**Kick-off: tail-rotor servo**

Pilots of 550 to 700 class model helicopters need a faster tail servo: the gyro corrects the tail hundreds of times a second, and a slow or loose servo lets it wag. We will build a brushless digital servo of standard size, 7,000 a year.

**Performance**
- 1.2 N·m at stall, and 60° in 0.03 s from rest, unloaded, both at 8.4 V. That is 80 N on a 15 mm horn.
- 0.4 N·m held continuously in still air at 40 °C, with the outside below 90 °C.
- At least ±50° of controlled travel. Turning the horn by hand with the power off must not damage the position sensing.
- At most 0.5° of free play at the horn.

**Interfaces**
- Frame opening 41 × 20.5 mm. Four M2.5 screws in 4 mm collars, on 48 × 10 mm.
- Horn axis on the long centre line, 10 mm from the middle of the hole pattern. The lead leaves at that end, below the frame.
- Horn: 25-tooth spline, Ø5.96 mm, M3 screw.
- Supply 6.0 to 8.4 V. Signal pulse centred on 760 µs, at 560 Hz. Keyed three-way plug, 2.54 mm pitch.

**Limits**
- 60 mm long over the mounting tabs, 30 mm below the frame face, 18 mm above it.
- 85 g.
- Engine vibration, dust and oily exhaust. No water rating.
- Buyers know our range by its red. The colour must not chip.

**Cost**
Works cost of 45 euros.

**Shop**
We are a mid-sized maker of model drives, with machining, gear cutting, heat treatment, electronics assembly and printing in house. Suppliers offer castings, mouldings in plastic, rubber and metal powder, stampings, sheet work, extrusions, springs, coatings, motors and standard parts.

# The design

## What 0.03 s and 1.2 N·m ask of the ratio

The opening is 20.5 mm wide. A 20 mm case takes a Ø17 mm motor in a 17.2 mm bore, with 1.4 mm of wall beside it. A bought 17 × 16 mm brushless motor gives 5,200 rpm/V, so 43,700 rpm at 8.4 V and 1.84 mN·m/A. The controller limits it to 8.5 A, or 15.6 mN·m.

- **Torque** sets the lowest ratio. I estimate that four meshes and their bores pass 79 %: 1.2 / (0.0156 × 0.79) = 97.
- **Speed** sets the highest. The Ø8 × 10 mm rotor has about 3.2 × 10⁻⁸ kg·m² and needs 9.4 ms to reach full speed at 15.6 mN·m. Half of that is lost, which leaves 25.3 ms for 60°: a ratio of at most 110.

I take 103.5.

## Fitting 103.5 : 1 over a motor

| Choice | Taken | Alternative | Why it loses |
|---|---|---|---|
| Stages | four spur meshes | three | a 31-tooth last wheel of module 0.5 nearly fills the 17 mm gear room, so the last ratio is 2.82. The other two would be 6.1 each: 11:67 at module 0.3, over 20 mm across |
| Gear axes | two, shared | one for each gear | in line, the centres add up to 37.5 mm; shared, the output and motor are 19.5 mm apart |
| Axis of gear 2 | a fixed pin over the motor | the motor's own shaft, made longer | the bore would rub at 40,000 rpm and load the motor's bearings |
| Position sensor | potentiometer on the output | magnetic sensor | it would not wear, but needs a magnet and a chip; cost decides |
| Case | milled aluminium | die-cast; moulded plastic | a casting alloy takes no clean dyed anodising and paint chips; plastic holds the motor's heat in |

The teeth are 13:47 and 14:46 at module 0.3, 11:34 at 0.4 and 11:31 at 0.5. The first three meshes have 9 mm centres, the last 10.5 mm. Shifting the pinions outward by 0.3 to 0.4 module avoids undercut.

Gear 2 shares the motor's axis, so a cowl on the gear deck roofs over the motor pinion and carries the second pin. Wheel 2 is a bell that reaches down round the cowl. The cowl is scooped out to 7.4 mm from the centre pin, so wheel 1, 7.23 mm in radius, drops straight past it.

## Teeth and pins at stall

The last mesh carries 1.2 / 0.00775 = 155 N. With 3.6 mm of full contact and a form factor of about 0.3, the root stress is 155 / (3.6 × 0.5 × 0.3) = 290 MPa. Contact stress is higher: 46 N/mm on a relative radius of 0.69 mm gives about 1,560 MPa at stall, and 900 MPa at rated torque. That calls for case-hardened teeth, which endure about 1,500 MPa, and more in rare stalls. The moulded output gear is less dense, so its teeth need an endurance test.

On gear 3 both tooth forces push the same way: 155 + 63 ≈ 220 N on the centre pin, about 140 N of it at the upper end. As a point load on the 9.8 mm span this bends the Ø2 pin to about 630 MPa, which a hardened dowel bears: it yields above 1,500 MPa and endures about 700 MPa in reversed bending, against 210 MPa at rated torque. A ball bearing with a 2 mm bore would not carry 140 N. The gears therefore run in grease on the pins, at 220 / (2 × 6.2) = 18 MPa. This also saves bearings.

## Holding the horn

Two 6 × 10 mm ball bearings carry the output, one in the top boss and one on a hollow post of the deck, 8.55 mm apart. The horn's 80 N, taken 1 mm below the tip, puts 80 × 14.25 / 8.55 = 133 N on the upper one. The mesh can add 50 N. That makes 183 N against a typical static rating near 220 N, to be confirmed with the supplier.

The potentiometer's shaft rises through the post and is keyed to the output by an acetal coupling that fits one way only. A spring pin in the output gear meets two ribs in the top case at ±100°, inside the sensor's 220°. The controller uses ±60°.

## Pieces and how they are made

| Piece | Material | Process | What the process asks |
|---|---|---|---|
| Top case, middle case, cover | 6061-T6 | milled, anodised clear, red, clear | rounded inner corners; the bearing and pin seats of a case piece are cut in one clamping |
| Output gear | 16MnCr5 | metal injection moulded; then tapped, hobbed, hardened, ground | spline, blind D socket and pin hole come with the blank |
| Wheels 1 to 3 | 16MnCr5 | turned, broached, hobbed, hardened | a through hole for the broach |
| Pinions 1 to 3 | 16MnCr5 | turned, reamed, hobbed, hardened; bore lapped with the wheel on | a hob cannot run out against a larger wheel, so the wheel is pressed on afterwards |
| Motor pinion | 42CrMo4 | turned, reamed, hobbed | open ends |
| Coupling | acetal | injection moulded | 1° draft outside |
| Gaskets | NBR | die-cut | flat |
| Grommet | NBR | moulded | a hook that strips out |
| Two insulating films | PET | die-cut | flat |
| Control board | FR4 | etched, reflowed | a bare rim where it is held |

At 7,000 a year milling needs no casting dies. Motor, potentiometer, bearings, pins, screws and the lead with its plug are bought.

## Joints, wires and heat

Lips on the middle case locate both covers and bottom in their rebates, which squeezes each 0.5 mm gasket to 0.4 mm. Four M2 × 25 screws pass through everything into the top case, with 3.8 mm in the thread.

The board lies in the cover, 0.8 mm under the motor, whose terminals are soldered into it. The flat lead leaves through the grommet in the lower joint. The three sensor wires have a slack loop, so they can be soldered with the board outside.

At 2.7 A the winding loses 2.7² × 0.35 = 2.6 W cold, about 3 W hot. Heat paste carries this into the case. I estimate a rise of 37 K.

## Order of assembly and service

1. Press both pins into the middle case. Put in the motor and the potentiometer from below; the motor's screws come from above, through the deck.
2. Drop in gear 1, gear 2, the output gear and then gear 3, whose wheel overlaps the output wheel.
3. Lay the gasket and ease the top case onto the pins.
4. Turn over. Fit grommet, board, lower gasket and cover, then the screws with threadlocker.

The same four screws open it. Gears can be changed; a new motor means unsoldering the board.

## Check against the brief

| Target | Verdict |
|---|---|
| 1.2 N·m | 0.0156 × 103.5 × 0.79 = 1.28 N·m; to be tested, as the 79 % is an estimate |
| 60° in 0.03 s | 23.7 ms at full speed plus 4.7 ms for the start; 1.6 ms is left for friction and falling current. To be tested |
| 0.4 N·m, below 90 °C | 77 °C estimated; to be tested |
| ±50° | met, ±60° |
| Hand turning | met, the stops act at ±100°, before the sensor's end at ±110° |
| Play of 0.5° | **missed**: the meshes alone give 0.23°. Each 0.01 mm of clearance in the bores of gears 1 to 3 adds 0.13°, so these are lapped to 2.012 to 2.016 mm, on pins of 2.002 to 2.008 mm. That adds 0.18° at the loosest; bores only reamed, to 2.025 to 2.043 mm, would add 0.54°. With the play in the output bearings I still expect about 0.65°, and 0.95° at the loosest. Before release, these bearings need less clearance, on their seats and, once pressed in, inside. How much they may keep has to be worked out: together with the tolerances of teeth and centres they may add 0.5 − 0.23 − 0.18 = 0.09° at the loosest, and sample servos must show no more than 0.5°. The model still has the looser output bearing fits |
| Opening | met by the body: 40 × 20 mm, and about 0.4 mm more over the squeezed gaskets, which leaves only 0.1 mm across. The rubber grommet stands out 5.2 mm, so that end must go in first, tilted; to be tested in a frame |
| Holes, horn axis, lead, spline, plug | met: 4.2 mm holes on 48 × 10 mm; axis 10 mm from the middle, lead at that end, 20.3 mm below the frame face; 25 teeth, Ø5.96 mm, M3; keyed, 2.54 mm pitch |
| Supply and signal | to be tested |
| 60 / 30 / 18 mm | met: 54, 26.3 and 15.3 mm |
| 85 g | about 72 g estimated; to be weighed |
| Vibration, dust, oily exhaust | to be tested; the shaft has bearing shields but no seal. If oil creeps in, the upper bearing must be a sealed one |
| Colour | met, the dye lies in the anodising |
| 45 euros | not costed; plain gear bores, the potentiometer, the moulded output blank and milling without dies serve it. The sum is due before release |

Weak spots still open:
- Lapping the gear bores adds to the works cost. They must still be gauged, and some pieces will be sorted out, also for run-out.
- The motor bridge runs near its limit in a lasting stall, so firmware eases off after a second. The bridge's heating up to then is still to be calculated.
- At full speed the rotor holds 0.33 J. Firmware brakes it short of the stops, also when the signal fails; at 15.6 mN·m that takes 60 × 4.7 / 23.7 = 12° of the 40° beyond the controlled travel. If the supply fails, it may hit them unbraked: stop pin and ribs must be sized for that blow.
- The potentiometer's track wears under the gyro's constant corrections. I must ask the supplier for its life; if that is too short, the magnetic sensor has to replace it.

design.py (build123d, millimetres) builds the pieces and their assembly, and ends with product, the parts list, where each made piece names the folder of its shop programs. Its other words: bodies: what moves as one, the first standing still; joins: how the copies of a body hold; joints: a tree, each at 0 in the pose drawn; stops: copies that meet at the end of a range; couples: gears, screws, belts and cables; cables: drawn only; order: each copy with the way it comes from, and how far; show: about six seconds of the product at work; stands: false if it is held, hung or bolted down; mounted: what a wall, door or bench holds; yearly: how many are made in a year; spec: the ratings, loads, sizes and flows of such a product; drives: what moves each axis; tools: tool points with their payload; tolerances: datums, sizes and fits that matter, by piece. Part 1 of 2:

FILE: design.py
"""Brushless digital tail-rotor servo, standard size: 1.2 N m, 0.03 s for 60 degrees at 8.4 V."""
import math

from build123d import *


# ---- Case: cover, middle and top, milled from wrought aluminium, which takes a bright or dyed anodising; a gasket lies in each joint
CASE_L, CASE_W, CASE_R = 40, 20, 1
COVER_H, MIDDLE_H, TOP_H = 4.2, 17.4, 12.4
JOINT_GAP = 0.4
GASKET_T = 0.5  # free: the lips bottom in their rebates when it is squeezed by a fifth
EDGE = 0.3
SCREW_X, SCREW_Y, SCREW_HEAD_H = 17.5, 7.5, 1.6
SCREW_D, SCREW_PITCH, SCREW_L, SCREW_HOLE_D = 2, 0.4, 25, 2.2
SCREW_THREAD_DEPTH, SCREW_DRILL_D, SCREW_DRILL_DEPTH = 4.8, 1.6, 6.2
RIM, LIP_PLAY, LIP_LEAD = 0.8, 0.02, 0.2  # a lip of the middle case locates each cover
REBATE_DEPTH, COVER_REBATE_DEPTH = 0.8, 1.6
REBATE_CUT, REBATE_R = 22.4, 3.1  # corners are cut off at x + y = REBATE_CUT, inside the screws
LIP_H, LOWER_LIP_H = JOINT_GAP + REBATE_DEPTH, JOINT_GAP + COVER_REBATE_DEPTH

# ---- Axes, all on the long centre line
OUT_X = -10
OUT_CENTRES, PIN_CENTRES = 10.5, 9
CENTRE_X = OUT_X + OUT_CENTRES
MOTOR_X = CENTRE_X + PIN_CENTRES
SWING, COMMANDED = 100, 60  # to each stop, and as far as the controller drives

# ---- Top case
TAB_SPAN, TAB_T, TAB_Z, TAB_EDGE = 54, 2.5, 3.5, 0.2
TAB_ROOT = 2.3  # the tabs' upper and lower chamfers stop this far from the wall
MOUNT_X, MOUNT_Y, MOUNT_D, MOUNT_SLOT = 48, 10, 4.2, 2.7  # standard servo bay, holes 48 x 10
PANEL_W, PANEL_END, PANEL_R, PANEL_EDGE, STEP_H = 16, 17.5, 1, 0.4, 1
SCALLOP_X, SCALLOP_Y, SCALLOP_R, SCALLOP_BLEND = -3.7, 8.2, 2.1, 1
BOSS_STEPS, SHAFT_HOLE_D = ((12, 0.5), (9, EDGE)), 6.3  # diameter and chamfer of each step
ROOM_W, ROOM_END, ROOM_CUT, ROOM_R = 17, 18.4, 21.4, 3.1  # gear room
RIB_Z, CEILING_Z, RIB_R = 8.3, 10.6, 2.1  # two ribs stop the output
UPPER_ROOM_X = CENTRE_X + 1
BOSS_ROOF, SEAT_LEAD = 0.8, 0.2

# ---- Middle case
DECK_T, BAY_W, BAY_END, BAY_CUT, BAY_R = 3, 16.8, 18.4, 21.4, 3.1
MOTOR_BORE_D, MOTOR_WALL = 17.2, 1  # the can lies free in heat paste: its pilot alone centres it
LEDGE_DEPTH, LEDGE_W = 0.9, 0.6  # ledges meet the board on its bare rim only
COWL_D, COWL_H, SCOOP_R = 7.2, 5.2, 7.4  # a cowl over the motor pinion carries the second pin; it is scooped out for wheel 1
COWL_BORE_D, COWL_BORE_H = 5, 4.7  # H7, from below, for the motor's pilot and round its pinion
REAM_STOCK, REAM_SHORT = 0.2, 0.5  # a side; a reamed hole runs on this far at its drill's size
POST_SHOULDER_D, POST_SHOULDER_H, POST_FLAT, POST_BORE_D = 7, 1.5, 3.05, 4.2
SMALL_SCREW_D, SMALL_SCREW_PITCH, SMALL_SCREW_L, SMALL_HOLE_D = 1.6, 0.35, 4, 1.8
MOTOR_SCREW_Y, SINK_D, SINK_DEPTH, POT_SCREW_Y = 6, POST_BORE_D, 1, 6.6

# ---- Bottom cover
RELIEF, RELIEF_H, RELIEF_R, RELIEF_BLEND = 5, 1.2, 2.5, 0.7
FLOOR_T, TRAY_W, TRAY_END, TRAY_CUT, TRAY_R = 0.9, 15.6, 17.8, 20.2, 3.1
INSULATOR_T, INSULATOR_PLAY = 0.2, 0.3
FILM_NOTCH_W, FILM_NOTCH_PLAY, FILM_NOTCH_R = 7, 0.6, 0.5  # the motor's film is notched this far round each row of pins

# ---- Heights in the product, from the crowns of the screw heads
Z_COVER = SCREW_HEAD_H - RELIEF_H
Z_MIDDLE = Z_COVER + COVER_H + JOINT_GAP
Z_TOP = Z_MIDDLE + MIDDLE_H + JOINT_GAP
Z_DECK = Z_TOP + REBATE_DEPTH
Z_MOTOR = Z_DECK - DECK_T
Z_BOARD = Z_MIDDLE - LOWER_LIP_H

# ---- The output's two ball bearings: bore, outside, width, outside of the inner ring, bore of the outer ring
UPPER_BEARING = (6, 10, 3, 7.2, 8.8)  # MR106ZZ
LOWER_BEARING = (6, 10, 2.5, 7.2, 8.8)  # MR106
CAGE_BACK, CAGE_PLAY = 0.2, 0.05  # balls, cage and shields are drawn as one with the outer ring
RACE_DEPTH, RACE_PLAY = 0.12, 0.02
RING_RELIEF = 0.2  # a seat's floor touches the outer ring only
BEARING_PRESS, BEARING_SLIP = 0.01, 0.005  # outer rings are pressed in; inner rings slide on by hand, between shoulders
UPPER_SEAT_D, OUT_SEAT_D = UPPER_BEARING[1] - BEARING_PRESS, LOWER_BEARING[1] - BEARING_PRESS
OUT_FLOAT = 0.15  # of the output gear between them
JOURNAL_D, POST_D = UPPER_BEARING[0] - BEARING_SLIP, LOWER_BEARING[0] - BEARING_SLIP
Z_LOWER_BEARING = Z_DECK + POST_SHOULDER_H
Z_UPPER_BEARING = Z_TOP + TOP_H + 2 * STEP_H - BOSS_ROOF - UPPER_BEARING[2]

# ---- Gear train, 103.5 : 1. Module, pinion's teeth, wheel's teeth, shift (+ on the pinion, - on the wheel), backlash
MESH_1 = (0.3, 13, 47, 0.4, 0.08)
MESH_2 = (0.3, 14, 46, 0.3, 0.04)
MESH_3 = (0.4, 11, 34, 0.4, 0.02)
MESH_4 = (0.5, 11, 31, 0.4, 0.015)
PINION_THINNING = 0.01  # the rest of a mesh's backlash comes off its wheel; all four make 0.23 degrees at the output
PRESSURE_ANGLE, ROOT_ROUND, TOOTH_LEAD = 20, 0.2, 0.15
TIP_CLEAR = 0.02  # the hob passes over the tips, which keep their turned diameter
WHEEL_1_W, WHEEL_2_W, WHEEL_3_W, OUT_WHEEL_W = 1, 1.5, 2, 3.7
MOTOR_PINION_W, PINION_1_W, PINION_2_W, PINION_3_W = 1.4, 1.9, 2.5, 4.1
HUB_D, HUB_H, HUB_GAP, LEAD_IN = 3.6, 0.15, 0.05, 0.1  # each gear lies on its hub, on a film of grease
BELL_D, BELL_BORE_D, BELL_H, BELL_WEB = 9.8, 8, 5.5, 1.6
STUB_1_D, STUB_2_D, STUB_3_D = 4.4, 4.6, 5.7  # a pinion's teeth, turned down, key it in its wheel
PRESS, KEY_PLAY, KEY_LIFT = 0.02, 0.015, 0.35
RUN_BORE_D, RUN_BORE_BAND, RUN_BORE_LEAD = 2.012, 0.004, 0.2  # the three compound gears run in grease on two fixed pins; lapped with the wheels on
Z_WHEEL_1 = Z_DECK + HUB_H + HUB_GAP
Z_WHEEL_2 = Z_DECK + COWL_H + HUB_H + HUB_GAP + BELL_WEB - BELL_H
Z_WHEEL_3 = Z_WHEEL_1 + WHEEL_1_W + PINION_1_W + 2 * HUB_H + HUB_GAP + PINION_3_W
Z_MOTOR_PINION = Z_WHEEL_1 + (WHEEL_1_W - MOTOR_PINION_W) / 2

# ---- Gear pins: hardened dowels, pressed into the deck and the cowl; the top case slides onto their ends
GEAR_PIN_D, CENTRE_PIN_L, SECOND_PIN_L, GEAR_PIN_LEAD = 2, 14, 8, 0.35  # ISO 8734
PIN_OVER = 0.005  # m6, which grips in an H7 seat
PIN_SEAT_D, PIN_SOCKET_D, PIN_PILOT_D = 2, 2.01, 1.6  # reamed in the middle case and in the top case, and drilled
PIN_SOCKET_DEPTH, PIN_END_PLAY = 1.6, 0.1
Z_PIN_ENDS = Z_TOP + CEILING_Z + PIN_SOCKET_DEPTH - PIN_END_PLAY

# ---- Output gear, measured from the underside of its skirt
SPLINE_TEETH, SPLINE_D, SPLINE_ROOT_D = 25, 5.96, 5.34  # 25T servo spline, with 90 degree grooves
SPLINE_L, SPLINE_EDGE, SPLINE_SHOWS, SPLINE_RUN_OUT = 3.6, 0.5, 3.4, 0.7  # the grooves flare out at the spline's foot
HORN_SCREW_D, HORN_THREAD_DEPTH, HORN_DRILL_D, HORN_DRILL_DEPTH = 3, 6, 2.5, 7.5  # for the M3 horn screw
SKIRT_D, SKIRT_H, SKIRT_ABOVE, SHOULDER_D = 12, 1.8, 0.2, 6.6
SOCKET_D, SOCKET_FLAT, SOCKET_R, SOCKET_DEPTH = 5.4, 0.7, 1.3, 2  # one flat, opposite the stop pin
STOP_RADIUS, STOP_HOLE_DEPTH = 5.5, 2.2
PIN_D, PIN_EDGE, STOP_PIN_L, STOP_PIN_WALL = 2, 0.2, 4, 0.4
Z_OUTPUT = Z_LOWER_BEARING + SKIRT_ABOVE
OUT_SEAT_DEPTH = LOWER_BEARING[2] - SKIRT_ABOVE
OUT_SHOULDER_Z = Z_UPPER_BEARING - OUT_FLOAT - Z_OUTPUT
JOURNAL_END = OUT_SHOULDER_Z + OUT_FLOAT + UPPER_BEARING[2]
OUT_H = Z_TOP + TOP_H + 3 * STEP_H + SPLINE_SHOWS - Z_OUTPUT

# ---- Motor, potentiometer and coupling
MOTOR_D, MOTOR_L, MOTOR_BOSS_D, MOTOR_BOSS_H, MOTOR_THREAD_DEPTH = 17, 16, 4.99, 1.5, 2.6
ROTOR_D, ROTOR_L, AIR_GAP, MOTOR_SHAFT_D = 8, 10, 0.2, 2
KNURL_D, KNURL_GROOVES, KNURL_DEPTH = 2.04, 16, 0.08  # straight knurl under the pinion, whose bore is reamed to the plain shaft's size
UNIT_PLAY = 0.02  # round the shafts inside motor and potentiometer
PHASE_PINS = [(MOTOR_X + 6, y) for y in (-2.6, 0, 2.6)]
HALL_PINS = [(MOTOR_X - 6.6, 1.27 * k) for k in range(-2, 3)]
PHASE_PIN_D, HALL_PIN_D, TERMINAL_L = 0.8, 0.4, 2.4
POT_L, POT_W, POT_H, POT_R, POT_EAR_T, POT_EAR_W = 11, 9.6, 4.5, 1.5, 1.4, 3.2
POT_WALL, WIPER_T, WIPER_PLAY = 1, 1.1, 0.3  # the shaft floats at least as far as the output gear
POT_BUSH_D, POT_BUSH_H, POT_SHAFT_D = 4.15, 4, 3
POT_FLAT, POT_FLAT_L, POT_SHORT = 0.7, 2.6, 0.2  # one flat, to +x at mid-track; the shaft ends short of the socket's floor
POT_LUG_X, POT_LUG, POT_PITCH = 4.5, (0.3, 1, 1.5), 2
COUPLING_PLAY, COUPLING_GRIP, COUPLING_DRAFT = 0.1, 0.03, 1  # a side: in the socket, and tight on the shaft; draft on the outside only
CRUSH, CRUSH_D, CRUSH_PITCH, CRUSH_ANGLE = 0.05, 0.6, 1.6, 130  # two crush ribs on the flat and two on the round
Z_COUPLING = Z_OUTPUT + OUT_SEAT_DEPTH + RING_RELIEF

# ---- Board, grommet and lead
BOARD_T, BOARD_PLAY = 0.8, 0.2
STAND_OFF = Z_MOTOR - MOTOR_L - Z_BOARD - BOARD_T  # 0.8 between the board and the motor's can, which is covered with film
WIRE_D, WIRE_Z = 1.2, 6
POT_WIRE_D, SLACK_X, SLACK_R = 0.7, -13.5, 2.1
LEAD_PADS = [(-9.5, 2.2 * k) for k in (-1, 0, 1)]  # signal, plus, ground
POT_PADS = [(OUT_X + POT_LUG_X - 1, POT_PITCH * k) for k in (-1, 0, 1)]
PHASE_HOLE_D, HALL_HOLE_D, LEAD_HOLE_D, POT_HOLE_D = 1.1, 0.6, 1.1, 0.6
FLANGE_W, FLANGE_H, FLANGE_T, FLANGE_R, FLANGE_EDGE = 6.8, 3.8, 1.4, 0.6, 0.25
NOSE_ROOT, NOSE_TIP, NOSE_L = (6.2, 3.3, 0.4), (5.2, 2.8, 0.9), 3.8  # width, height, corner radius
NOTCH_W, HOOK_W, HOOK_T, HOOK_H, HOOK_PLAY = 6, 3.6, 0.8, 0.8, 0.15
WAIST_H = 2 * (WIRE_Z - Z_COVER - COVER_H)  # the grommet's waist lies on the cover's rim
NOTCH_H = WAIST_H - JOINT_GAP
WAIST_SQUEEZE = 0.15  # a side: the closed case squeezes the waist, which seals and grips the lead
PLUG_L, PLUG_W, PLUG_T, PLUG_PITCH = 14, 7.9, 2.7, 2.54  # JR servo plug
PLUG_KEY, CONTACT_W, CONTACT_L, LATCH_WINDOW = 0.6, 0.9, 6, (3, 1.4, 0.4)
PLUG_X, PLUG_Y, LOOP_X, LOOP_Y = -50, 28, -62, 4

UP = (Align.CENTER, Align.CENTER, Align.MIN)
DOWN = (Align.CENTER, Align.CENTER, Align.MAX)
SCREWS = [(i * SCREW_X, j * SCREW_Y) for i, j in ((-1, -1), (1, -1), (1, 1), (-1, 1))]
MOUNTS = [(i * MOUNT_X / 2, j * MOUNT_Y / 2) for i, j in ((-1, -1), (1, -1), (1, 1), (-1, 1))]
MOTOR_SCREWS = [(MOTOR_X, j * MOTOR_SCREW_Y) for j in (-1, 1)]
POT_SCREWS = [(OUT_X, j * POT_SCREW_Y) for j in (-1, 1)]
# Seats of the gear pins in the middle case: place, and mouth and floor from the deck
PIN_SEATS = [((CENTRE_X, 0), 0, Z_PIN_ENDS - CENTRE_PIN_L - Z_DECK), ((MOTOR_X, 0), COWL_H, Z_PIN_ENDS - SECOND_PIN_L - Z_DECK)]
GEAR_PINS = [place for place, *_ in PIN_SEATS]


def pinion_of(mesh):
    """Module, teeth, shift, thinning."""
    return mesh[0], mesh[1], mesh[3], PINION_THINNING


def wheel_of(mesh):
    return mesh[0], mesh[2], -mesh[3], round(mesh[4] - PINION_THINNING, 3)


def tip_d(gear):
    module, teeth, shift, _ = gear
    return module * (teeth + 2 + 2 * shift)


def polar(radius, angle):
    return radius * math.cos(angle), radius * math.sin(angle)


def level(z):
    return Plane.XY.offset(z)


# ---- Outlines that several pieces and their programs share
def tooth_outline(gear, outside=None, play=0.0, lift=0.0):
    """Involute teeth with round roots, one on +x, cut off at the outside diameter. play thickens them; lift raises the roots, in modules."""
    module, teeth, shift, thinning = gear
    alpha, pitch = math.radians(PRESSURE_ANGLE), module * teeth / 2
    base, root, tip = pitch * math.cos(alpha), pitch - module * (1.25 - shift - lift), (outside or tip_d(gear)) / 2
    thick = module * (math.pi / 2 + 2 * shift * math.tan(alpha)) - thinning + 2 * play

    def half_angle(r):
        roll = math.acos(min(base / r, 1))
        return thick / (2 * pitch) + math.tan(alpha) - alpha - math.tan(roll) + roll

    foot = root + (0 if lift else ROOT_ROUND * module)
    radii = [foot + (tip - foot) * k / 4 for k in range(5)]
    with BuildSketch() as outline:
        with BuildLine():
            for k in range(teeth):
                at, step = 2 * math.pi * k / teeth, 2 * math.pi / teeth
                rising = [polar(r, at - half_angle(r)) for r in radii]
                falling = [polar(r, at + half_angle(r)) for r in reversed(radii)]
                Spline(*rising)
                ThreePointArc(rising[-1], polar(tip, at), falling[0])
                Spline(*falling)
                ThreePointArc(falling[-1], polar(root, at + step / 2), polar(foot, at + step - half_angle(foot)))
        make_face()
    return outline.sketch


def keyhole_outline(pinion, stub_d):
    """The broached hole of a wheel: tight on the tips of the pinion's stub teeth."""
    return tooth_outline(pinion, stub_d - PRESS, KEY_PLAY, KEY_LIFT)


def octagon(end, width, cut, radius, inset=0.0):
    """A rectangle whose corners are cut off at x + y = cut and rounded."""
    x, y, cut = end - inset, width / 2 - inset, cut - inset * math.sqrt(2)
    half = [(x, x - cut), (x, cut - x), (cut - y, y), (y - cut, y)]
    with BuildSketch() as outline:
        Polygon(*half, *[(-u, -v) for u, v in half], align=None)
        fillet(outline.vertices(), radius - inset)
    return outline.sketch


def case_outline(length=CASE_L):
    with BuildSketch() as outline:
        RectangleRounded(length, CASE_W, CASE_R)
    return outline.sketch


def rebate_outline(inset=0.0):
    return octagon(CASE_L / 2 - RIM, CASE_W - 2 * RIM, REBATE_CUT, REBATE_R, inset)


def tray_outline(inset=0.0):
    return octagon(TRAY_END, TRAY_W, TRAY_CUT, TRAY_R, inset)


def board_room_outline(inset=0.0):
    return octagon(BAY_END, BAY_W, BAY_CUT, BAY_R, inset)


def bay_outline():
    """The potentiometer's bay, up to the wall round the motor; its two corners are ledges for the board."""
    with BuildSketch() as outline:
        add(octagon(BAY_END, BAY_W, BAY_CUT - LEDGE_W * math.sqrt(2), BAY_R))
        with Locations((MOTOR_X, 0)):
            Circle(MOTOR_D / 2 + MOTOR_WALL, mode=Mode.SUBTRACT)
            Rectangle(CASE_L, CASE_W, align=(Align.MIN, Align.CENTER), mode=Mode.SUBTRACT)
        fillet(outline.vertices().group_by(Axis.X)[-1], BAY_R)
    return outline.sketch


def room_outline():
    """The gear room: round at the output, cut off at the far corners."""
    with BuildSketch() as outline:
        add(octagon(ROOM_END, ROOM_W, ROOM_CUT, ROOM_R))
        with Locations((OUT_X, 0)):
            Rectangle(CASE_L, CASE_W, align=(Align.MAX, Align.CENTER), mode=Mode.SUBTRACT)
            Circle(ROOM_W / 2)
    return outline.sketch


def stop_track_outline():
    """Where the stop pin swings, between the faces of the two ribs."""
    swing = math.radians(180 - SWING)
    apex = PIN_D / 2 / math.sin(swing)
    x, y = polar(ROOM_W, swing)
    with BuildSketch() as outline:
        with Locations((OUT_X, 0)):
            Circle(ROOM_W / 2)
            Polygon((apex, 0), (apex + x, -y), (apex + x + ROOM_W, 0), (apex + x, y), align=None, mode=Mode.SUBTRACT)
        fillet([v for v in outline.vertices() if abs(v.Y) > STOP_RADIUS], RIB_R)
    return outline.sketch


def upper_room_outline():
    """The upper gear room, beyond the ribs: for wheel 3 and pinion 2."""
    with BuildSketch() as outline:
        add(room_outline())
        with Locations((UPPER_ROOM_X, 0)):
            Rectangle(CASE_L, CASE_W, align=(Align.MAX, Align.CENTER), mode=Mode.SUBTRACT)
            Circle(ROOM_W / 2)
    return outline.sketch


def panel_outline():
    with BuildSketch() as outline:
        with Locations((OUT_X, 0)):
            Circle(PANEL_W / 2)
            Rectangle(PANEL_END - OUT_X, PANEL_W, align=(Align.MIN, Align.CENTER))
        fillet(outline.vertices().group_by(Axis.X)[-1], PANEL_R)
        with Locations((SCALLOP_X, SCALLOP_Y), (SCALLOP_X, -SCALLOP_Y)):
            Circle(SCALLOP_R, mode=Mode.SUBTRACT)
        fillet([v for v in outline.vertices() if abs(v.X - SCALLOP_X) < SCALLOP_R and abs(abs(v.Y) - PANEL_W / 2) < 0.01], SCALLOP_BLEND)
    return outline.sketch


def tab_outline():
    """Both tabs, with their four holes slotted open to the ends."""
    with BuildSketch() as outline:
        add(case_outline(TAB_SPAN))
        with Locations(*MOUNTS):
            Circle(MOUNT_D / 2, mode=Mode.SUBTRACT)
        with GridLocations(TAB_SPAN, MOUNT_Y, 2, 2):
            Rectangle(TAB_SPAN - MOUNT_X, MOUNT_SLOT, mode=Mode.SUBTRACT)
    return outline.sketch


def sole_outline():
    """The cover's bottom face, with a relief for a screw head at each corner."""
    with BuildSketch() as outline:
        Rectangle(CASE_L, CASE_W - 2 * RELIEF)
        Rectangle(CASE_L - 2 * RELIEF, CASE_W)
        inner = [v for v in outline.vertices() if abs(v.X) < CASE_L / 2 - 1 and abs(v.Y) < CASE_W / 2 - 1]
        fillet(inner, RELIEF_R)
        fillet([v for v in outline.vertices() if abs(v.X) > CASE_L / 2 - 0.01 or abs(v.Y) > CASE_W / 2 - 0.01], RELIEF_BLEND)
    return outline.sketch


def post_shoulder_outline():
    """The shoulder under the lower output bearing, cut back where wheel 1 passes."""
    with BuildSketch() as outline:
        with Locations((OUT_X, 0)):
            Circle(POST_SHOULDER_D / 2)
        with Locations((OUT_X + POST_FLAT, 0)):
            Rectangle(CASE_W, CASE_W, align=(Align.MIN, Align.CENTER), mode=Mode.SUBTRACT)
    return outline.sketch


def cowl_outline():
    with BuildSketch() as outline:
        with Locations((MOTOR_X, 0)):
            Circle(COWL_D / 2)
        with Locations((CENTRE_X, 0)):
            Circle(SCOOP_R, mode=Mode.SUBTRACT)
    return outline.sketch


def film_outline():
    """A disc about the motor's axis, notched for the phase pins and the Hall pins."""
    with BuildSketch() as outline:
        Circle(MOTOR_D / 2 - INSULATOR_PLAY)
        for side, pins in ((1, PHASE_PINS), (-1, HALL_PINS)):
            with Locations((pins[0][0] - MOTOR_X + side * (MOTOR_D / 2 - FILM_NOTCH_PLAY), 0)):
                RectangleRounded(MOTOR_D, FILM_NOTCH_W, FILM_NOTCH_R, mode=Mode.SUBTRACT)
    return outline.sketch


def d_outline(d, flat, corner=0.0):
    """A round with one flat, on +x, which fits one way only."""
    with BuildSketch() as outline:
        Circle(d / 2)
        with Locations((d / 2 - flat, 0)):
            Rectangle(d, 2 * d, align=(Align.MIN, Align.CENTER), mode=Mode.SUBTRACT)
        if corner:
            fillet(outline.vertices().group_by(Axis.X)[-1], corner)
    return outline.sketch


def socket_outline(inset=0.0):
    return d_outline(SOCKET_D - 2 * inset, SOCKET_FLAT, SOCKET_R - inset)


def spline_corners():
    """The corners of the spline's 25 grooves, carried just past its tips."""
    root, groove = SPLINE_ROOT_D / 2, (SPLINE_D - SPLINE_ROOT_D) / 2 + TIP_CLEAR
    corners = [Vector(root + groove, -groove), Vector(root, 0), Vector(root + groove, groove)]
    return [tuple(corner.rotate(Axis.Z, 360 * k / SPLINE_TEETH))[:2] for k in range(SPLINE_TEETH) for corner in corners]


def gasket_outline():
    with BuildSketch() as outline:
        add(case_outline())
        add(rebate_outline(), mode=Mode.SUBTRACT)
        with Locations(*SCREWS):
            Circle(SCREW_HOLE_D / 2, mode=Mode.SUBTRACT)
    return outline.sketch


def lower_gasket_outline():
    """Open where the grommet lies in the joint."""
    with BuildSketch() as outline:
        add(gasket_outline())
        with Locations((-CASE_L / 2, 0)):
            Rectangle(4 * RIM, NOTCH_W, mode=Mode.SUBTRACT)
    return outline.sketch


def turned(profile):
    """A solid of revolution about z, from (diameter, z) corners."""
    with BuildPart() as blank:
        with BuildSketch(Plane.XZ) as section:
            Polygon(*[(d / 2, z) for d, z in profile], align=None)
        revolve(section.sketch, Axis.Z)
    return blank.part


# ---- Made pieces
def make_top_case():
    """Origin in the middle of its joint face."""
    tab, panel, room, track, upper_room, rebate = tab_outline(), panel_outline(), room_outline(), stop_track_outline(), upper_room_outline(), rebate_outline()
    body, seat_z = case_outline(), Z_UPPER_BEARING + UPPER_BEARING[2] - Z_TOP
    with BuildPart() as top:
        with BuildSketch(level(TAB_Z)):
            add(tab)
        extrude(amount=TAB_T)
        chamfer(top.faces().filter_by(Plane.XY).edges(), TAB_EDGE)
        with BuildSketch(level(TAB_Z)):
            Rectangle(CASE_L + 2 * TAB_ROOT, CASE_W)
            Rectangle(CASE_L + 2 * TAB_ROOT, CASE_W - 2 * CASE_R, mode=Mode.SUBTRACT)
        extrude(amount=TAB_T)
        extrude(body, TOP_H)
        chamfer(top.faces().sort_by(Axis.Z)[-1].edges(), EDGE)
        # raised panel and stepped boss
        with BuildSketch(level(TOP_H)):
            add(panel)
        extrude(amount=STEP_H)
        chamfer(top.faces().sort_by(Axis.Z)[-1].edges(), PANEL_EDGE)
        for k, (d, edge) in enumerate(BOSS_STEPS, 1):
            with Locations((OUT_X, 0, TOP_H + k * STEP_H)):
                Cylinder(d / 2, STEP_H, align=UP)
            chamfer(top.faces().sort_by(Axis.Z)[-1].edges(), edge)
        # gear room and stop ribs
        extrude(rebate, REBATE_DEPTH, mode=Mode.SUBTRACT)
        extrude(room, RIB_Z, mode=Mode.SUBTRACT)
        extrude(track, CEILING_Z, mode=Mode.SUBTRACT)
        extrude(upper_room, CEILING_Z, mode=Mode.SUBTRACT)
        # seat of the output bearing
        with Locations((OUT_X, 0)):
            Cylinder(UPPER_SEAT_D / 2 + SEAT_LEAD, CEILING_Z, align=UP, mode=Mode.SUBTRACT)
            Cylinder(UPPER_SEAT_D / 2, seat_z, align=UP, mode=Mode.SUBTRACT)
            with Locations((0, 0, CEILING_Z)):
                Cone(UPPER_SEAT_D / 2 + SEAT_LEAD, UPPER_SEAT_D / 2, SEAT_LEAD, align=UP, mode=Mode.SUBTRACT)
            Cylinder(UPPER_BEARING[3] / 2 + RING_RELIEF, seat_z + RING_RELIEF, align=UP, mode=Mode.SUBTRACT)
            Cylinder(SHAFT_HOLE_D / 2, 2 * TOP_H, align=UP, mode=Mode.SUBTRACT)
        # sockets of the gear pins
        with Locations(*[(x, y, CEILING_Z) for x, y in GEAR_PINS]):
            Cylinder(PIN_SOCKET_D / 2, PIN_SOCKET_DEPTH, align=UP, mode=Mode.SUBTRACT)
            Cylinder(PIN_PILOT_D / 2, PIN_SOCKET_DEPTH + REAM_SHORT, align=UP, mode=Mode.SUBTRACT)
            Cone(PIN_SOCKET_D / 2 + SEAT_LEAD, PIN_SOCKET_D / 2, SEAT_LEAD, align=UP, mode=Mode.SUBTRACT)
        # M2 threads of the case screws
        with Locations(*SCREWS):
            Cylinder(SCREW_D / 2, SCREW_THREAD_DEPTH, align=UP, mode=Mode.SUBTRACT)
            Cylinder(SCREW_DRILL_D / 2, SCREW_DRILL_DEPTH, align=UP, mode=Mode.SUBTRACT)
    return top.part


def make_middle_case():
    """Origin in the middle of its lower joint face. The gear deck is its roof."""
    deck, roof = MIDDLE_H + LIP_H, MIDDLE_H + LIP_H - DECK_T
    body, lip, board_room, bay, shoulder = case_outline(), rebate_outline(LIP_PLAY), board_room_outline(), bay_outline(), post_shoulder_outline()
    cowl = cowl_outline()
    with BuildPart() as middle:
        with BuildSketch(level(-LOWER_LIP_H)):
            add(lip)
        extrude(amount=LOWER_LIP_H + deck)
        chamfer(middle.faces().filter_by(Plane.XY).edges(), LIP_LEAD)
        extrude(body, MIDDLE_H)
        # cowl over the motor pinion
        with BuildSketch(level(deck)):
            add(cowl)
        extrude(amount=COWL_H)
        # post of the lower output bearing
        with BuildSketch(level(deck)):
            add(shoulder)
        extrude(amount=POST_SHOULDER_H)
        with Locations((OUT_X, 0, deck + POST_SHOULDER_H)):
            Cylinder(POST_D / 2, LOWER_BEARING[2], align=UP)
        chamfer(middle.faces().filter_by(Plane.XY).sort_by(Axis.Z)[-2].edges(), SEAT_LEAD)
        # rooms for board, potentiometer and motor; the wall between them stands back from the board's tracks
        with BuildSketch(level(-LOWER_LIP_H)):
            add(board_room)
        extrude(amount=LEDGE_DEPTH, mode=Mode.SUBTRACT)
        with BuildSketch(level(-LOWER_LIP_H)):
            add(bay)
            with Locations((MOTOR_X, 0)):
                Circle(MOTOR_BORE_D / 2)
        extrude(amount=roof + LOWER_LIP_H, mode=Mode.SUBTRACT)
        with Locations((OUT_X, 0, -LOWER_LIP_H)):
            Box(MOTOR_X - OUT_X, BAY_W - 2 * LEDGE_W, BOARD_T + STAND_OFF, align=(Align.MIN, Align.CENTER, Align.MIN), mode=Mode.SUBTRACT)
        with Locations((MOTOR_X, 0, roof)):
            Cylinder(COWL_BORE_D / 2, COWL_BORE_H, align=UP, mode=Mode.SUBTRACT)
            Cylinder(COWL_BORE_D / 2 - REAM_STOCK, COWL_BORE_H + REAM_SHORT, align=UP, mode=Mode.SUBTRACT)
            Cone(COWL_BORE_D / 2 + SEAT_LEAD, COWL_BORE_D / 2, SEAT_LEAD, align=UP, mode=Mode.SUBTRACT)
        with Locations((-CASE_L / 2, 0, NOTCH_H)):
            Box(2 * BAY_R, NOTCH_W, NOTCH_H + LOWER_LIP_H, align=DOWN, mode=Mode.SUBTRACT)
        # seats of the gear pins, each with a shoulder
        for place, mouth, floor in PIN_SEATS:
            with Locations((*place, deck + mouth)):
                Cylinder(PIN_SEAT_D / 2, mouth - floor, align=DOWN, mode=Mode.SUBTRACT)
                Cylinder(PIN_PILOT_D / 2, DECK_T + REAM_SHORT, align=DOWN, mode=Mode.SUBTRACT)
                Cone(PIN_SEAT_D / 2, PIN_SEAT_D / 2 + SEAT_LEAD, SEAT_LEAD, align=DOWN, mode=Mode.SUBTRACT)
        # holes
        with Locations((OUT_X, 0)):
            Hole(POST_BORE_D / 2)
        with Locations(*SCREWS):
            Hole(SCREW_HOLE_D / 2)
        with Locations(*POT_SCREWS):
            Hole(SMALL_SCREW_D / 2)
        with Locations(*[(x, y, deck) for x, y in MOTOR_SCREWS]):
            CounterBoreHole(SMALL_HOLE_D / 2, SINK_D / 2, SINK_DEPTH, DECK_T)
    return middle.part


def make_bottom_cover():
    """Origin in the middle of its bottom face."""
    sole, body, rebate, tray = sole_outline(), case_outline(), rebate_outline(), tray_outline()
    with BuildPart() as cover:
        extrude(sole, RELIEF_H)
        chamfer(cover.faces().sort_by(Axis.Z)[0].edges(), EDGE)
        with BuildSketch(level(RELIEF_H)):
            add(body)
        extrude(amount=COVER_H - RELIEF_H)
        with BuildSketch(level(COVER_H)):
            add(rebate)
        extrude(amount=-COVER_REBATE_DEPTH, mode=Mode.SUBTRACT)
        with BuildSketch(level(FLOOR_T)):
            add(tray)
        extrude(amount=COVER_H, mode=Mode.SUBTRACT)
        with Locations(*SCREWS):
            Hole(SCREW_HOLE_D / 2)
    return cover.part


def gasket(outline):
    with BuildPart() as sheet:
        extrude(outline, GASKET_T / 2, both=True)
    return sheet.part


def make_upper_gasket():
    return gasket(gasket_outline())


def make_lower_gasket():
    return gasket(lower_gasket_outline())


def make_insulator():
    outline = tray_outline(INSULATOR_PLAY)
    with BuildPart() as insulator:
        extrude(outline, INSULATOR_T)
    return insulator.part


def make_motor_insulator():
    """Film on the motor's rear face; origin on the motor's axis."""
    outline = film_outline()
    with BuildPart() as insulator:
        extrude(outline, INSULATOR_T)
    return insulator.part


def make_grommet():
    """Origin on the lead's axis, in the face that lies on the case; the nose points to -x."""
    wall = CASE_L / 2 - BAY_END + HOOK_PLAY
    with BuildPart() as grommet:
        with BuildSketch(Plane.YZ):
            RectangleRounded(FLANGE_W, FLANGE_H, FLANGE_R)
        extrude(amount=-FLANGE_T)
        fillet(grommet.faces().sort_by(Axis.X)[0].edges(), FLANGE_EDGE)
        with BuildSketch(Plane.YZ.offset(-FLANGE_T)):
            RectangleRounded(*NOSE_ROOT)
        with BuildSketch(Plane.YZ.offset(-FLANGE_T - NOSE_L)):
            RectangleRounded(*NOSE_TIP)
        loft()
        # waist in the notch, and a hook behind the wall
        Box(wall + HOOK_T, NOTCH_W + 2 * WAIST_SQUEEZE, WAIST_H + 2 * WAIST_SQUEEZE, align=(Align.MIN, Align.CENTER, Align.CENTER))
        with Locations((wall, 0, WAIST_H / 2)):
            Box(HOOK_T, HOOK_W, HOOK_H, align=(Align.MIN, Align.CENTER, Align.MIN))
        with BuildSketch(Plane.YZ):
            SlotOverall(3 * WIRE_D, WIRE_D)
        extrude(amount=CASE_W, both=True, mode=Mode.SUBTRACT)
    return grommet.part


def output_blank(stock=0.0):
    """The output gear before its wheel and thread are cut, with stock on the journal, its shoulder and the bearing seat."""
    wheel_d, top, relief = tip_d(wheel_of(MESH_4)), SKIRT_H + OUT_WHEEL_W, OUT_SEAT_DEPTH + RING_RELIEF
    journal, shoulder, seat = JOURNAL_D + 2 * stock, OUT_SHOULDER_Z + stock, OUT_SEAT_D - 2 * stock
    shaft = turned([(0, 0), (SKIRT_D, 0), (SKIRT_D, SKIRT_H), (wheel_d, SKIRT_H), (wheel_d, top), (SHOULDER_D, top), (SHOULDER_D, shoulder), (journal, shoulder),
                    (journal, JOURNAL_END), (SPLINE_D, JOURNAL_END), (SPLINE_D, OUT_H - SPLINE_EDGE), (SPLINE_D - 2 * SPLINE_EDGE, OUT_H), (0, OUT_H)])
    socket = socket_outline()
    with BuildPart() as blank:
        add(shaft)
        # spline, whose grooves run out at its foot
        with BuildSketch(level(OUT_H)):
            Circle(SPLINE_D)
            Polygon(*spline_corners(), align=None, mode=Mode.SUBTRACT)
        extrude(amount=-SPLINE_L, mode=Mode.SUBTRACT)
        with Locations((0, 0, OUT_H - SPLINE_L)):
            Cone(SPLINE_D / 2 - TIP_CLEAR, SPLINE_ROOT_D / 2 - TIP_CLEAR, SPLINE_RUN_OUT, align=UP)
        # seat of the lower bearing, and the socket for the sensor coupling
        Cylinder(seat / 2, OUT_SEAT_DEPTH, align=UP, mode=Mode.SUBTRACT)
        Cone(OUT_SEAT_D / 2 + SEAT_LEAD, seat / 2, SEAT_LEAD + stock, align=UP, mode=Mode.SUBTRACT)
        Cylinder(LOWER_BEARING[4] / 2, relief, align=UP, mode=Mode.SUBTRACT)
        extrude(socket, relief + SOCKET_DEPTH, mode=Mode.SUBTRACT)
        chamfer(blank.faces().filter_by(Plane.XY).filter_by_position(Axis.Z, relief - LEAD_IN, relief + LEAD_IN)[0].inner_wires()[0].edges(), SEAT_LEAD)
        with Locations((-STOP_RADIUS, 0, top)):
            Cylinder(PIN_D / 2, STOP_HOLE_DEPTH, align=DOWN, mode=Mode.SUBTRACT)
    return blank.part


def make_output_gear():
    """Wheel, journal and spline in one piece."""
    blank, teeth = output_blank(), tooth_outline(wheel_of(MESH_4), tip_d(wheel_of(MESH_4)) + TIP_CLEAR)
    with BuildPart() as gear:
        add(blank)
        with BuildSketch(level(SKIRT_H)):
            Circle(CASE_W)
            add(teeth, mode=Mode.SUBTRACT)
        extrude(amount=OUT_WHEEL_W, mode=Mode.SUBTRACT)
        with Locations((0, 0, OUT_H)):
            CounterSinkHole(HORN_SCREW_D / 2, HORN_SCREW_D / 2 + SEAT_LEAD, HORN_THREAD_DEPTH, 90)
            Cylinder(HORN_DRILL_D / 2, HORN_DRILL_DEPTH, align=DOWN, mode=Mode.SUBTRACT)
    return gear.part


def wheel(gear, width, keyhole):
    teeth = tooth_outline(gear)
    with BuildPart() as disc:
        extrude(teeth, width)
        extrude(keyhole, width, mode=Mode.SUBTRACT)
    return disc.part


def make_wheel_1():
    return wheel(wheel_of(MESH_1), WHEEL_1_W, keyhole_outline(pinion_of(MESH_2), STUB_1_D))


def make_wheel_3():
    return wheel(wheel_of(MESH_3), WHEEL_3_W, keyhole_outline(pinion_of(MESH_4), STUB_3_D))


def make_wheel_2():
    """A bell, whose teeth reach down round the cowl."""
    teeth, keyhole = tooth_outline(wheel_of(MESH_2)), keyhole_outline(pinion_of(MESH_3), STUB_2_D)
    with BuildPart() as bell:
        Cylinder(BELL_D / 2, BELL_H, align=UP)
        chamfer(bell.faces().sort_by(Axis.Z)[-1].edges(), EDGE)
        extrude(teeth, WHEEL_2_W)
        Cylinder(BELL_BORE_D / 2, BELL_H - BELL_WEB, align=UP, mode=Mode.SUBTRACT)
        extrude(keyhole, BELL_H, mode=Mode.SUBTRACT)
    return bell.part


def pinion_profile(gear, width, stub_d, stub_l):
    """The turned outside, from hub to hub; z = 0 is the stub's face. The teeth are chamfered where they slide into mesh."""
    tip, length = tip_d(gear), stub_l + width
    return [(HUB_D, -HUB_H), (HUB_D, 0), (stub_d - 2 * LEAD_IN, 0), (stub_d, LEAD_IN), (stub_d, stub_l), (tip, stub_l), (tip, length - TOOTH_LEAD),
            (tip - 2 * TOOTH_LEAD, length), (HUB_D, length), (HUB_D, length + HUB_H)]


def toothed(gear, profile):
    """A turned blank, hobbed from end to end."""
    blank, teeth = turned(profile), tooth_outline(gear, tip_d(gear) + TIP_CLEAR)
    with BuildPart() as part:
        add(blank)
        extrude(teeth, CASE_W, both=True, mode=Mode.INTERSECT)
    return part.part


def bored_pinion(gear, *sizes):
    """Bored through, with a lead-in at the teeth's end."""
    profile = pinion_profile(gear, *sizes)
    foot, top = profile[0][1], profile[-1][1]
    return toothed(gear, [(RUN_BORE_D, foot), *profile, (RUN_BORE_D + 2 * RUN_BORE_LEAD, top), (RUN_BORE_D, top - RUN_BORE_LEAD)])


# Gear, face width, stub's diameter and length
PINION_1 = (pinion_of(MESH_2), PINION_1_W, STUB_1_D, WHEEL_1_W)
PINION_2 = (pinion_of(MESH_3), PINION_2_W, STUB_2_D, BELL_WEB)
PINION_3 = (pinion_of(MESH_4), PINION_3_W, STUB_3_D, WHEEL_3_W)


def make_pinion_1():
    return bored_pinion(*PINION_1)


def make_pinion_2():
    return bored_pinion(*PINION_2)


def make_pinion_3():
    return bored_pinion(*PINION_3)


def motor_pinion_profile():
    tip = tip_d(pinion_of(MESH_1))
    return [(tip, 0), (tip, MOTOR_PINION_W - TOOTH_LEAD), (tip - 2 * TOOTH_LEAD, MOTOR_PINION_W)]


def make_motor_pinion():
    return toothed(pinion_of(MESH_1), [(MOTOR_SHAFT_D, 0), *motor_pinion_profile(), (MOTOR_SHAFT_D, MOTOR_PINION_W)])


def make_coupling():
    """A D outside and inside, so that the wiper can lie only one way to the stop pin."""
    outside, key = socket_outline(COUPLING_PLAY), d_outline(POT_SHAFT_D - 2 * COUPLING_GRIP, POT_FLAT)
    reach = SOCKET_D / 2 + CRUSH - CRUSH_D / 2
    ribs = [place for side in (-1, 1) for place in ((reach - SOCKET_FLAT, side * CRUSH_PITCH / 2), polar(reach, math.radians(side * CRUSH_ANGLE)))]
    with BuildPart() as coupling:
        extrude(outside, SOCKET_DEPTH)
        draft(coupling.faces().filter_by(Plane.XY, reverse=True), Plane.XY, COUPLING_DRAFT)
        chamfer(coupling.faces().sort_by(Axis.Z)[-1].edges(), SEAT_LEAD)
        with Locations(*ribs):
            Cylinder(CRUSH_D / 2, SOCKET_DEPTH - CRUSH_D, align=UP)
            with Locations((0, 0, SOCKET_DEPTH - CRUSH_D)):
                Cone(CRUSH_D / 2, CRUSH_D / 6, CRUSH_D / 2, align=UP)
        extrude(key, SOCKET_DEPTH, mode=Mode.SUBTRACT)
    return coupling.part


def make_board():
    outline = board_room_outline(BOARD_PLAY)
    with BuildPart() as board:
        extrude(outline, BOARD_T)
        for places, d in ((PHASE_PINS, PHASE_HOLE_D), (HALL_PINS, HALL_HOLE_D), (LEAD_PADS, LEAD_HOLE_D), (POT_PADS, POT_HOLE_D)):
            with Locations(*places):
                Hole(d / 2)
    return board.part


# ---- Bought pieces
def ring(inside, outside, width):
    with BuildPart() as part:
        Cylinder(outside / 2, width, align=UP)
        Hole(inside / 2)
    return part.part


def ball_track(bearing, play=0.0):
    """The ring that the balls sweep."""
    _, _, width, inner, race = bearing
    with BuildPart() as track:
        with Locations((0, 0, width / 2)):
            Torus((race + inner) / 4, (race - inner) / 4 + RACE_DEPTH + play)
    return track.part


def inner_ring(bearing):
    plain, raceway = ring(bearing[0], bearing[3], bearing[2]), ball_track(bearing, RACE_PLAY)
    with BuildPart() as inner:
        add(plain)
        add(raceway, mode=Mode.SUBTRACT)
    return inner.part


def outer_ring(bearing):
    _, outside, width, inner, race = bearing
    cage, top = inner + 2 * CAGE_PLAY, width - CAGE_BACK
    caged, balls = turned([(race, 0), (outside, 0), (outside, width), (race, width), (race, top), (cage, top), (cage, CAGE_BACK), (race, CAGE_BACK)]), ball_track(bearing)
    with BuildPart() as outer:
        add(caged)
        add(balls)
    return outer.part


def make_upper_bearing_inner():
    return inner_ring(UPPER_BEARING)


def make_upper_bearing_outer():
    return outer_ring(UPPER_BEARING)


def make_lower_bearing_inner():
    return inner_ring(LOWER_BEARING)


def make_lower_bearing_outer():
    return outer_ring(LOWER_BEARING)


def dowel(length):
    d, end = GEAR_PIN_D + PIN_OVER, GEAR_PIN_D - 2 * LEAD_IN
    return turned([(0, 0), (end, 0), (d, GEAR_PIN_LEAD), (d, length - GEAR_PIN_LEAD), (end, length), (0, length)])


def make_centre_pin():
    return dowel(CENTRE_PIN_L)


def make_second_pin():
    return dowel(SECOND_PIN_L)


def make_stop_pin():
    """Slotted spring pin, as it sits in its hole; the slot faces the rim, away from both stops."""
    with BuildPart() as pin:
        Cylinder(PIN_D / 2, STOP_PIN_L, align=UP)
        chamfer(pin.edges().filter_by(GeomType.CIRCLE), PIN_EDGE)
        Hole(PIN_D / 2 - STOP_PIN_WALL)
        Box(PIN_D, STOP_PIN_WALL / 2, STOP_PIN_L, align=(Align.MAX, Align.CENTER, Align.MIN), mode=Mode.SUBTRACT)
    return pin.part


def pan_screw(d, length):
    """ISO 7045, cross recess."""
    head = 0.8 * d
    with BuildPart() as screw:
        Cylinder(d, head, align=UP)
        fillet(screw.faces().sort_by(Axis.Z)[-1].edges(), 0.7 * head)
        Cylinder(d / 2, length, align=DOWN)
        chamfer(screw.faces().sort_by(Axis.Z)[0].edges(), 0.12 * d)
        with BuildSketch(level(head)):
            Rectangle(d, d / 4)
            Rectangle(d / 4, d)
        extrude(amount=-0.6 * head, mode=Mode.SUBTRACT)
    return screw.part


def make_case_screw():
    return pan_screw(SCREW_D, SCREW_L)


def make_small_screw():
    return pan_screw(SMALL_SCREW_D, SMALL_SCREW_L)


def make_motor_stator():
    """Can, windings and Hall sensors; origin in the middle of its front face."""
    with BuildPart() as stator:
        Cylinder(MOTOR_D / 2, MOTOR_L, align=DOWN)
        chamfer(stator.edges().filter_by(GeomType.CIRCLE), EDGE)
        Cylinder(MOTOR_BOSS_D / 2, MOTOR_BOSS_H, align=UP)
        chamfer(stator.faces().sort_by(Axis.Z)[-1].edges(), EDGE)
        with Locations((0, 0, -MOTOR_L / 2)):
            Cylinder(ROTOR_D / 2 + AIR_GAP, ROTOR_L + 2 * AIR_GAP, mode=Mode.SUBTRACT)
        Hole(MOTOR_SHAFT_D / 2 + UNIT_PLAY)
        with Locations(*[(0, y) for _, y in MOTOR_SCREWS]):
            Cylinder(SMALL_SCREW_D / 2, MOTOR_THREAD_DEPTH, align=DOWN, mode=Mode.SUBTRACT)
        for pins, d in ((PHASE_PINS, PHASE_PIN_D), (HALL_PINS, HALL_PIN_D)):
            with Locations(*[(x - MOTOR_X, y, -MOTOR_L) for x, y in pins]):
                Cylinder(d / 2, TERMINAL_L, align=DOWN)
    return stator.part


def make_motor_rotor():
    """The pinion is pressed on flush with the shaft's end, against an anvil under the other end."""
    seat = Z_MOTOR_PINION - Z_MOTOR
    with BuildPart() as rotor:
        with Locations((0, 0, seat)):
            Cylinder(KNURL_D / 2, MOTOR_PINION_W, align=UP)
        chamfer(rotor.faces().sort_by(Axis.Z)[-1].edges(), LEAD_IN)
        with BuildSketch(level(seat)):
            with PolarLocations(KNURL_D / 2, KNURL_GROOVES):
                RegularPolygon(KNURL_DEPTH, 4)
        extrude(amount=MOTOR_PINION_W, mode=Mode.SUBTRACT)
        Cylinder(MOTOR_SHAFT_D / 2, seat, align=UP)
        Cylinder(MOTOR_SHAFT_D / 2, MOTOR_L - EDGE, align=DOWN)
        with Locations((0, 0, -MOTOR_L / 2)):
            Cylinder(ROTOR_D / 2, ROTOR_L)
    return rotor.part


def make_pot_body():
    """Origin on the shaft's axis, in the face that lies on the deck."""
    with BuildPart() as pot:
        with BuildSketch():
            RectangleRounded(POT_L, POT_W, POT_R)
        extrude(amount=-POT_H)
        with BuildSketch():
            SlotCenterToCenter(2 * POT_SCREW_Y, POT_EAR_W, rotation=90)
        extrude(amount=-POT_EAR_T)
        Cylinder(POT_BUSH_D / 2, POT_BUSH_H, align=UP)
        with Locations(*[(0, y) for _, y in POT_SCREWS]):
            Hole(SMALL_HOLE_D / 2)
        Hole(POT_SHAFT_D / 2 + UNIT_PLAY)
        with Locations((0, 0, -POT_H / 2)):
            Cylinder(POT_W / 2 - POT_WALL, WIPER_T + WIPER_PLAY, mode=Mode.SUBTRACT)
        with Locations(*[(POT_LUG_X, y, -POT_H) for _, y in POT_PADS]):
            Box(*POT_LUG, align=DOWN)
    return pot.part


def make_pot_shaft():
    """With its wiper disc. Its foot lies open in the base, where an anvil backs it while the output gear goes on."""
    key, flat_z = d_outline(POT_SHAFT_D, POT_FLAT), Z_COUPLING + SOCKET_DEPTH - POT_SHORT - POT_FLAT_L - Z_MOTOR
    with BuildPart() as shaft:
        Cylinder(POT_SHAFT_D / 2, flat_z, align=UP)
        Cylinder(POT_SHAFT_D / 2, POT_H, align=DOWN)
        with Locations((0, 0, -POT_H / 2)):
            Cylinder(POT_W / 2 - POT_WALL - 2 * WIPER_PLAY, WIPER_T)
        with BuildSketch(level(flat_z)):
            add(key)
        extrude(amount=POT_FLAT_L)
        chamfer(shaft.faces().sort_by(Axis.Z)[-1].edges(), PIN_EDGE)
    return shaft.part


def make_plug():
    """Origin under the end that the wires enter; two bevelled edges key it."""
    with BuildPart() as plug:
        Box(PLUG_L, PLUG_W, PLUG_T, align=(Align.MIN, Align.CENTER, Align.MIN))
        chamfer(plug.edges().filter_by(Axis.X).group_by(Axis.Z)[-1], PLUG_KEY)
        with Locations(*[(PLUG_L, k * PLUG_PITCH, PLUG_T / 2) for k in (-1, 0, 1)]):
            Box(CONTACT_L, CONTACT_W, CONTACT_W, align=(Align.MAX, Align.CENTER, Align.CENTER), mode=Mode.SUBTRACT)
        with Locations(*[(PLUG_L / 2, k * PLUG_PITCH, PLUG_T) for k in (-1, 0, 1)]):
            Box(*LATCH_WINDOW, align=DOWN, mode=Mode.SUBTRACT)
    return plug.part


def pitch_turn(mesh):
    """Half a pinion's pitch, which brings a gap to the wheel's tooth."""
    return 180 / mesh[1]

if __name__ == "__main__":
    case_screw, small_screw = make_case_screw(), make_small_screw()
    flip, rotor_turn = (180, 0, 0), (0, 0, -pitch_turn(MESH_2) * MESH_1[2] / MESH_1[1])
    assembly = Compound(children=[
        Location((0, 0, Z_MIDDLE)) * make_middle_case(),  # Middle case-1
        Location((0, 0, Z_TOP)) * make_top_case(),  # Top case-1
        Location((0, 0, Z_COVER)) * make_bottom_cover(),  # Bottom cover-1
        Location((0, 0, Z_TOP - JOINT_GAP / 2)) * make_upper_gasket(),  # Upper gasket-1
        Location((0, 0, Z_MIDDLE - JOINT_GAP / 2)) * make_lower_gasket(),  # Lower gasket-1
        *[Location((x, y, SCREW_HEAD_H), flip) * case_screw for x, y in SCREWS],  # Case screw
        Location((-CASE_L / 2, 0, WIRE_Z)) * make_grommet(),  # Grommet-1
        Location((0, 0, Z_COVER + FLOOR_T)) * make_insulator(),  # Insulator-1
        Location((0, 0, Z_BOARD)) * make_board(),  # Control board-1
        Location((PLUG_X, PLUG_Y, 0)) * make_plug(),  # Plug-1
        Location((MOTOR_X, 0, Z_MOTOR)) * make_motor_stator(),  # Motor stator-1
        Location((MOTOR_X, 0, Z_MOTOR), rotor_turn) * make_motor_rotor(),  # Motor rotor-1
        Location((MOTOR_X, 0, Z_MOTOR - MOTOR_L - INSULATOR_T)) * make_motor_insulator(),  # Motor insulator-1
        *[Location((x, y, Z_DECK - SINK_DEPTH)) * small_screw for x, y in MOTOR_SCREWS],  # Small screw
        Location((OUT_X, 0, Z_MOTOR)) * make_pot_body(),  # Potentiometer body-1
        Location((OUT_X, 0, Z_MOTOR)) * make_pot_shaft(),  # Potentiometer shaft-1
        *[Location((x, y, Z_MOTOR - POT_EAR_T), flip) * small_screw for x, y in POT_SCREWS],  # Small screw
        Location((OUT_X, 0, Z_COUPLING)) * make_coupling(),  # Sensor coupling-1
        Location((MOTOR_X, 0, Z_MOTOR_PINION), rotor_turn) * make_motor_pinion(),  # Motor pinion-1
        Location((CENTRE_X, 0, Z_PIN_ENDS - CENTRE_PIN_L)) * make_centre_pin(),  # Centre pin-1
        Location((MOTOR_X, 0, Z_PIN_ENDS - SECOND_PIN_L)) * make_second_pin(),  # Second pin-1
        Location((CENTRE_X, 0, Z_WHEEL_1), (0, 0, pitch_turn(MESH_2))) * make_wheel_1(),  # Wheel 1-1
        Location((CENTRE_X, 0, Z_WHEEL_1), (0, 0, pitch_turn(MESH_2))) * make_pinion_1(),  # Pinion 1-1
        Location((MOTOR_X, 0, Z_WHEEL_2)) * make_wheel_2(),  # Wheel 2-1
        Location((MOTOR_X, 0, Z_WHEEL_2 + BELL_H - BELL_WEB)) * make_pinion_2(),  # Pinion 2-1
        Location((CENTRE_X, 0, Z_WHEEL_3 + WHEEL_3_W), flip) * make_wheel_3(),  # Wheel 3-1
        Location((CENTRE_X, 0, Z_WHEEL_3 + WHEEL_3_W), flip) * make_pinion_3(),  # Pinion 3-1
        Location((OUT_X, 0, Z_OUTPUT)) * make_output_gear(),  # Output gear-1
        Location((OUT_X - STOP_RADIUS, 0, Z_OUTPUT + SKIRT_H + OUT_WHEEL_W - STOP_HOLE_DEPTH)) * make_stop_pin(),  # Stop pin-1
        Location((OUT_X, 0, Z_LOWER_BEARING)) * make_lower_bearing_inner(),  # Lower bearing inner-1
        Location((OUT_X, 0, Z_LOWER_BEARING)) * make_lower_bearing_outer(),  # Lower bearing outer-1
        Location((OUT_X, 0, Z_UPPER_BEARING)) * make_upper_bearing_inner(),  # Upper bearing inner-1
        Location((OUT_X, 0, Z_UPPER_BEARING)) * make_upper_bearing_outer(),  # Upper bearing outer-1
    ])


def lead_wire(k):
    """One of the lead's three wires (k = -1, 0, 1), from its hole in the board through the grommet to the plug."""
    x, y = LEAD_PADS[k + 1]
    side, out, top = k * WIRE_D, [-1, 0, 0], Z_BOARD + BOARD_T
    loop_r = (PLUG_Y - LOOP_Y) / 2
    return [["case", [x, y, top], [-0.5, 0, 1]],
            ["case", [x - 3.6, (y + side) / 2, WIRE_Z + 1], out],
            ["case", [-BAY_END + HOOK_T, side, WIRE_Z], out],
            ["case", [-CASE_L / 2 - FLANGE_T - NOSE_L, side, WIRE_Z], out],
            ["case", [-36, side + 0.5, 3.2], [-1, 0.1, -0.1]],
            ["case", [LOOP_X, LOOP_Y + side, WIRE_D / 2], out],
            ["case", [LOOP_X - loop_r + side, LOOP_Y + loop_r, WIRE_D / 2], [0, 1, 0]],
            ["case", [LOOP_X, PLUG_Y - side, WIRE_D / 2], [1, 0, 0]],
            ["case", [PLUG_X, PLUG_Y - k * PLUG_PITCH, PLUG_T / 2], [1, 0, 0]]]


def pot_wire(k):
    """From the board to a lug, in a loop that lets the board lie outside the case while its wires are soldered."""
    (x, y), lug_x, lug_z = POT_PADS[k], OUT_X + POT_LUG_X, Z_MOTOR - POT_H - POT_LUG[2]
    high, low = lug_z - SLACK_R, lug_z - 3 * SLACK_R
    return [["case", [x, y, Z_BOARD + BOARD_T], [0, 0, 1]],
            ["case", [x - low + Z_BOARD + BOARD_T, y, low], [-1, 0, 0]],
            ["case", [SLACK_X, y, low], [-1, 0, 0]],
            ["case", [SLACK_X - SLACK_R, y, low + SLACK_R], [0, 0, 1]],
            ["case", [SLACK_X, y, high], [1, 0, 0]],
            ["case", [lug_x - SLACK_R, y, high], [1, 0, 0]],
            ["case", [lug_x, y, lug_z], [0, 0, 1]]]


def hinge(name, x, **more):
    return {"name": name, "type": "hinge", "on": "case", "moves": name, "at": [x, 0, Z_DECK], "axis": [0, 0, 1], **more}


def mesh_couple(follows, drive, mesh, between):
    return {"follows": follows, "drive": drive, "ratio": -mesh[2] / mesh[1], "between": between}


def gear_piece(folder):
    return {"folder": folder, "material": "case-hardening steel 16MnCr5", "finish": "steel"}


def bearing_ring(name, grams):
    return {"bought": name, "material": "bearing steel 100Cr6", "finish": "steel", "grams": grams}


def gear_pin(length):
    return {"bought": f"hardened dowel pin ISO 8734 {GEAR_PIN_D} m6 x {length}", "material": "bearing steel 100Cr6", "finish": "steel"}


MOTOR = "slotted brushless motor 17 x 16, 8.4 V 2.7 A rated (8.5 A peak), 0.35 ohm, 5200 rpm/V, with Hall sensors and knurled shaft"
POT = "servo potentiometer 5 kOhm, 220 degrees, with D shaft and three wires"
ABOVE, BELOW = [0, 0, 1], [0, 0, -1]

product = {
    "name": "Brushless digital tail-rotor servo",
    "yearly": 7000,
    "pieces": {
        "Top case": {"folder": "top_case", "material": "aluminium 6061-T6", "finish": "aluminium",
                     "threads": [{"male": False, "d": SCREW_D, "pitch": SCREW_PITCH, "from": [x, y, 0], "to": [x, y, SCREW_THREAD_DEPTH]} for x, y in SCREWS]},
        "Middle case": {"folder": "middle_case", "material": "aluminium 6061-T6", "finish": "#dc2430 anodised aluminium"},
        "Bottom cover": {"folder": "bottom_cover", "material": "aluminium 6061-T6", "finish": "aluminium"},
        "Upper gasket": {"folder": "upper_gasket", "material": "rubber NBR", "finish": "black rubber"},
        "Lower gasket": {"folder": "lower_gasket", "material": "rubber NBR", "finish": "black rubber"},
        "Grommet": {"folder": "grommet", "material": "rubber NBR", "finish": "black rubber"},
        "Insulator": {"folder": "insulator", "material": "PET", "finish": "white plastic"},
        "Motor insulator": {"folder": "motor_insulator", "material": "PET", "finish": "white plastic"},
        "Control board": {"folder": "control_board", "material": "FR4", "finish": "green plastic"},
        "Sensor coupling": {"folder": "sensor_coupling", "material": "acetal (POM)", "finish": "black plastic"},
        "Output gear": gear_piece("output_gear"),
        "Motor pinion": {"folder": "motor_pinion", "material": "alloy steel 42CrMo4", "finish": "steel"},
        "Wheel 1": gear_piece("wheel_1"), "Wheel 2": gear_piece("wheel_2"), "Wheel 3": gear_piece("wheel_3"),
        "Pinion 1": gear_piece("pinion_1"), "Pinion 2": gear_piece("pinion_2"), "Pinion 3": gear_piece("pinion_3"),
        # All eight screws are set with medium threadlocker, the case screws at 0.15 N m
        "Case screw": {"bought": f"pan head screw DIN 7985 M{SCREW_D} x {SCREW_L}, cross recess", "material": "bolt steel 23MnB4", "finish": "blackened steel",
                       "threads": [{"male": True, "d": SCREW_D, "pitch": SCREW_PITCH, "from": [0, 0, 0], "to": [0, 0, -SCREW_L]}]},
        "Small screw": {"bought": f"ISO7045 M{SMALL_SCREW_D}x{SMALL_SCREW_L}"},
        "Centre pin": gear_pin(CENTRE_PIN_L), "Second pin": gear_pin(SECOND_PIN_L),
        "Stop pin": {"bought": f"spring pin ISO 8752 {PIN_D}x{STOP_PIN_L}", "material": "spring steel", "finish": "blackened steel"},
        "Upper bearing inner": bearing_ring("ball bearing MR106ZZ 6x10x3", 0.25), "Upper bearing outer": bearing_ring("ball bearing MR106ZZ 6x10x3", 0.45),
        "Lower bearing inner": bearing_ring("ball bearing MR106 6x10x2.5", 0.2), "Lower bearing outer": bearing_ring("ball bearing MR106 6x10x2.5", 0.35),
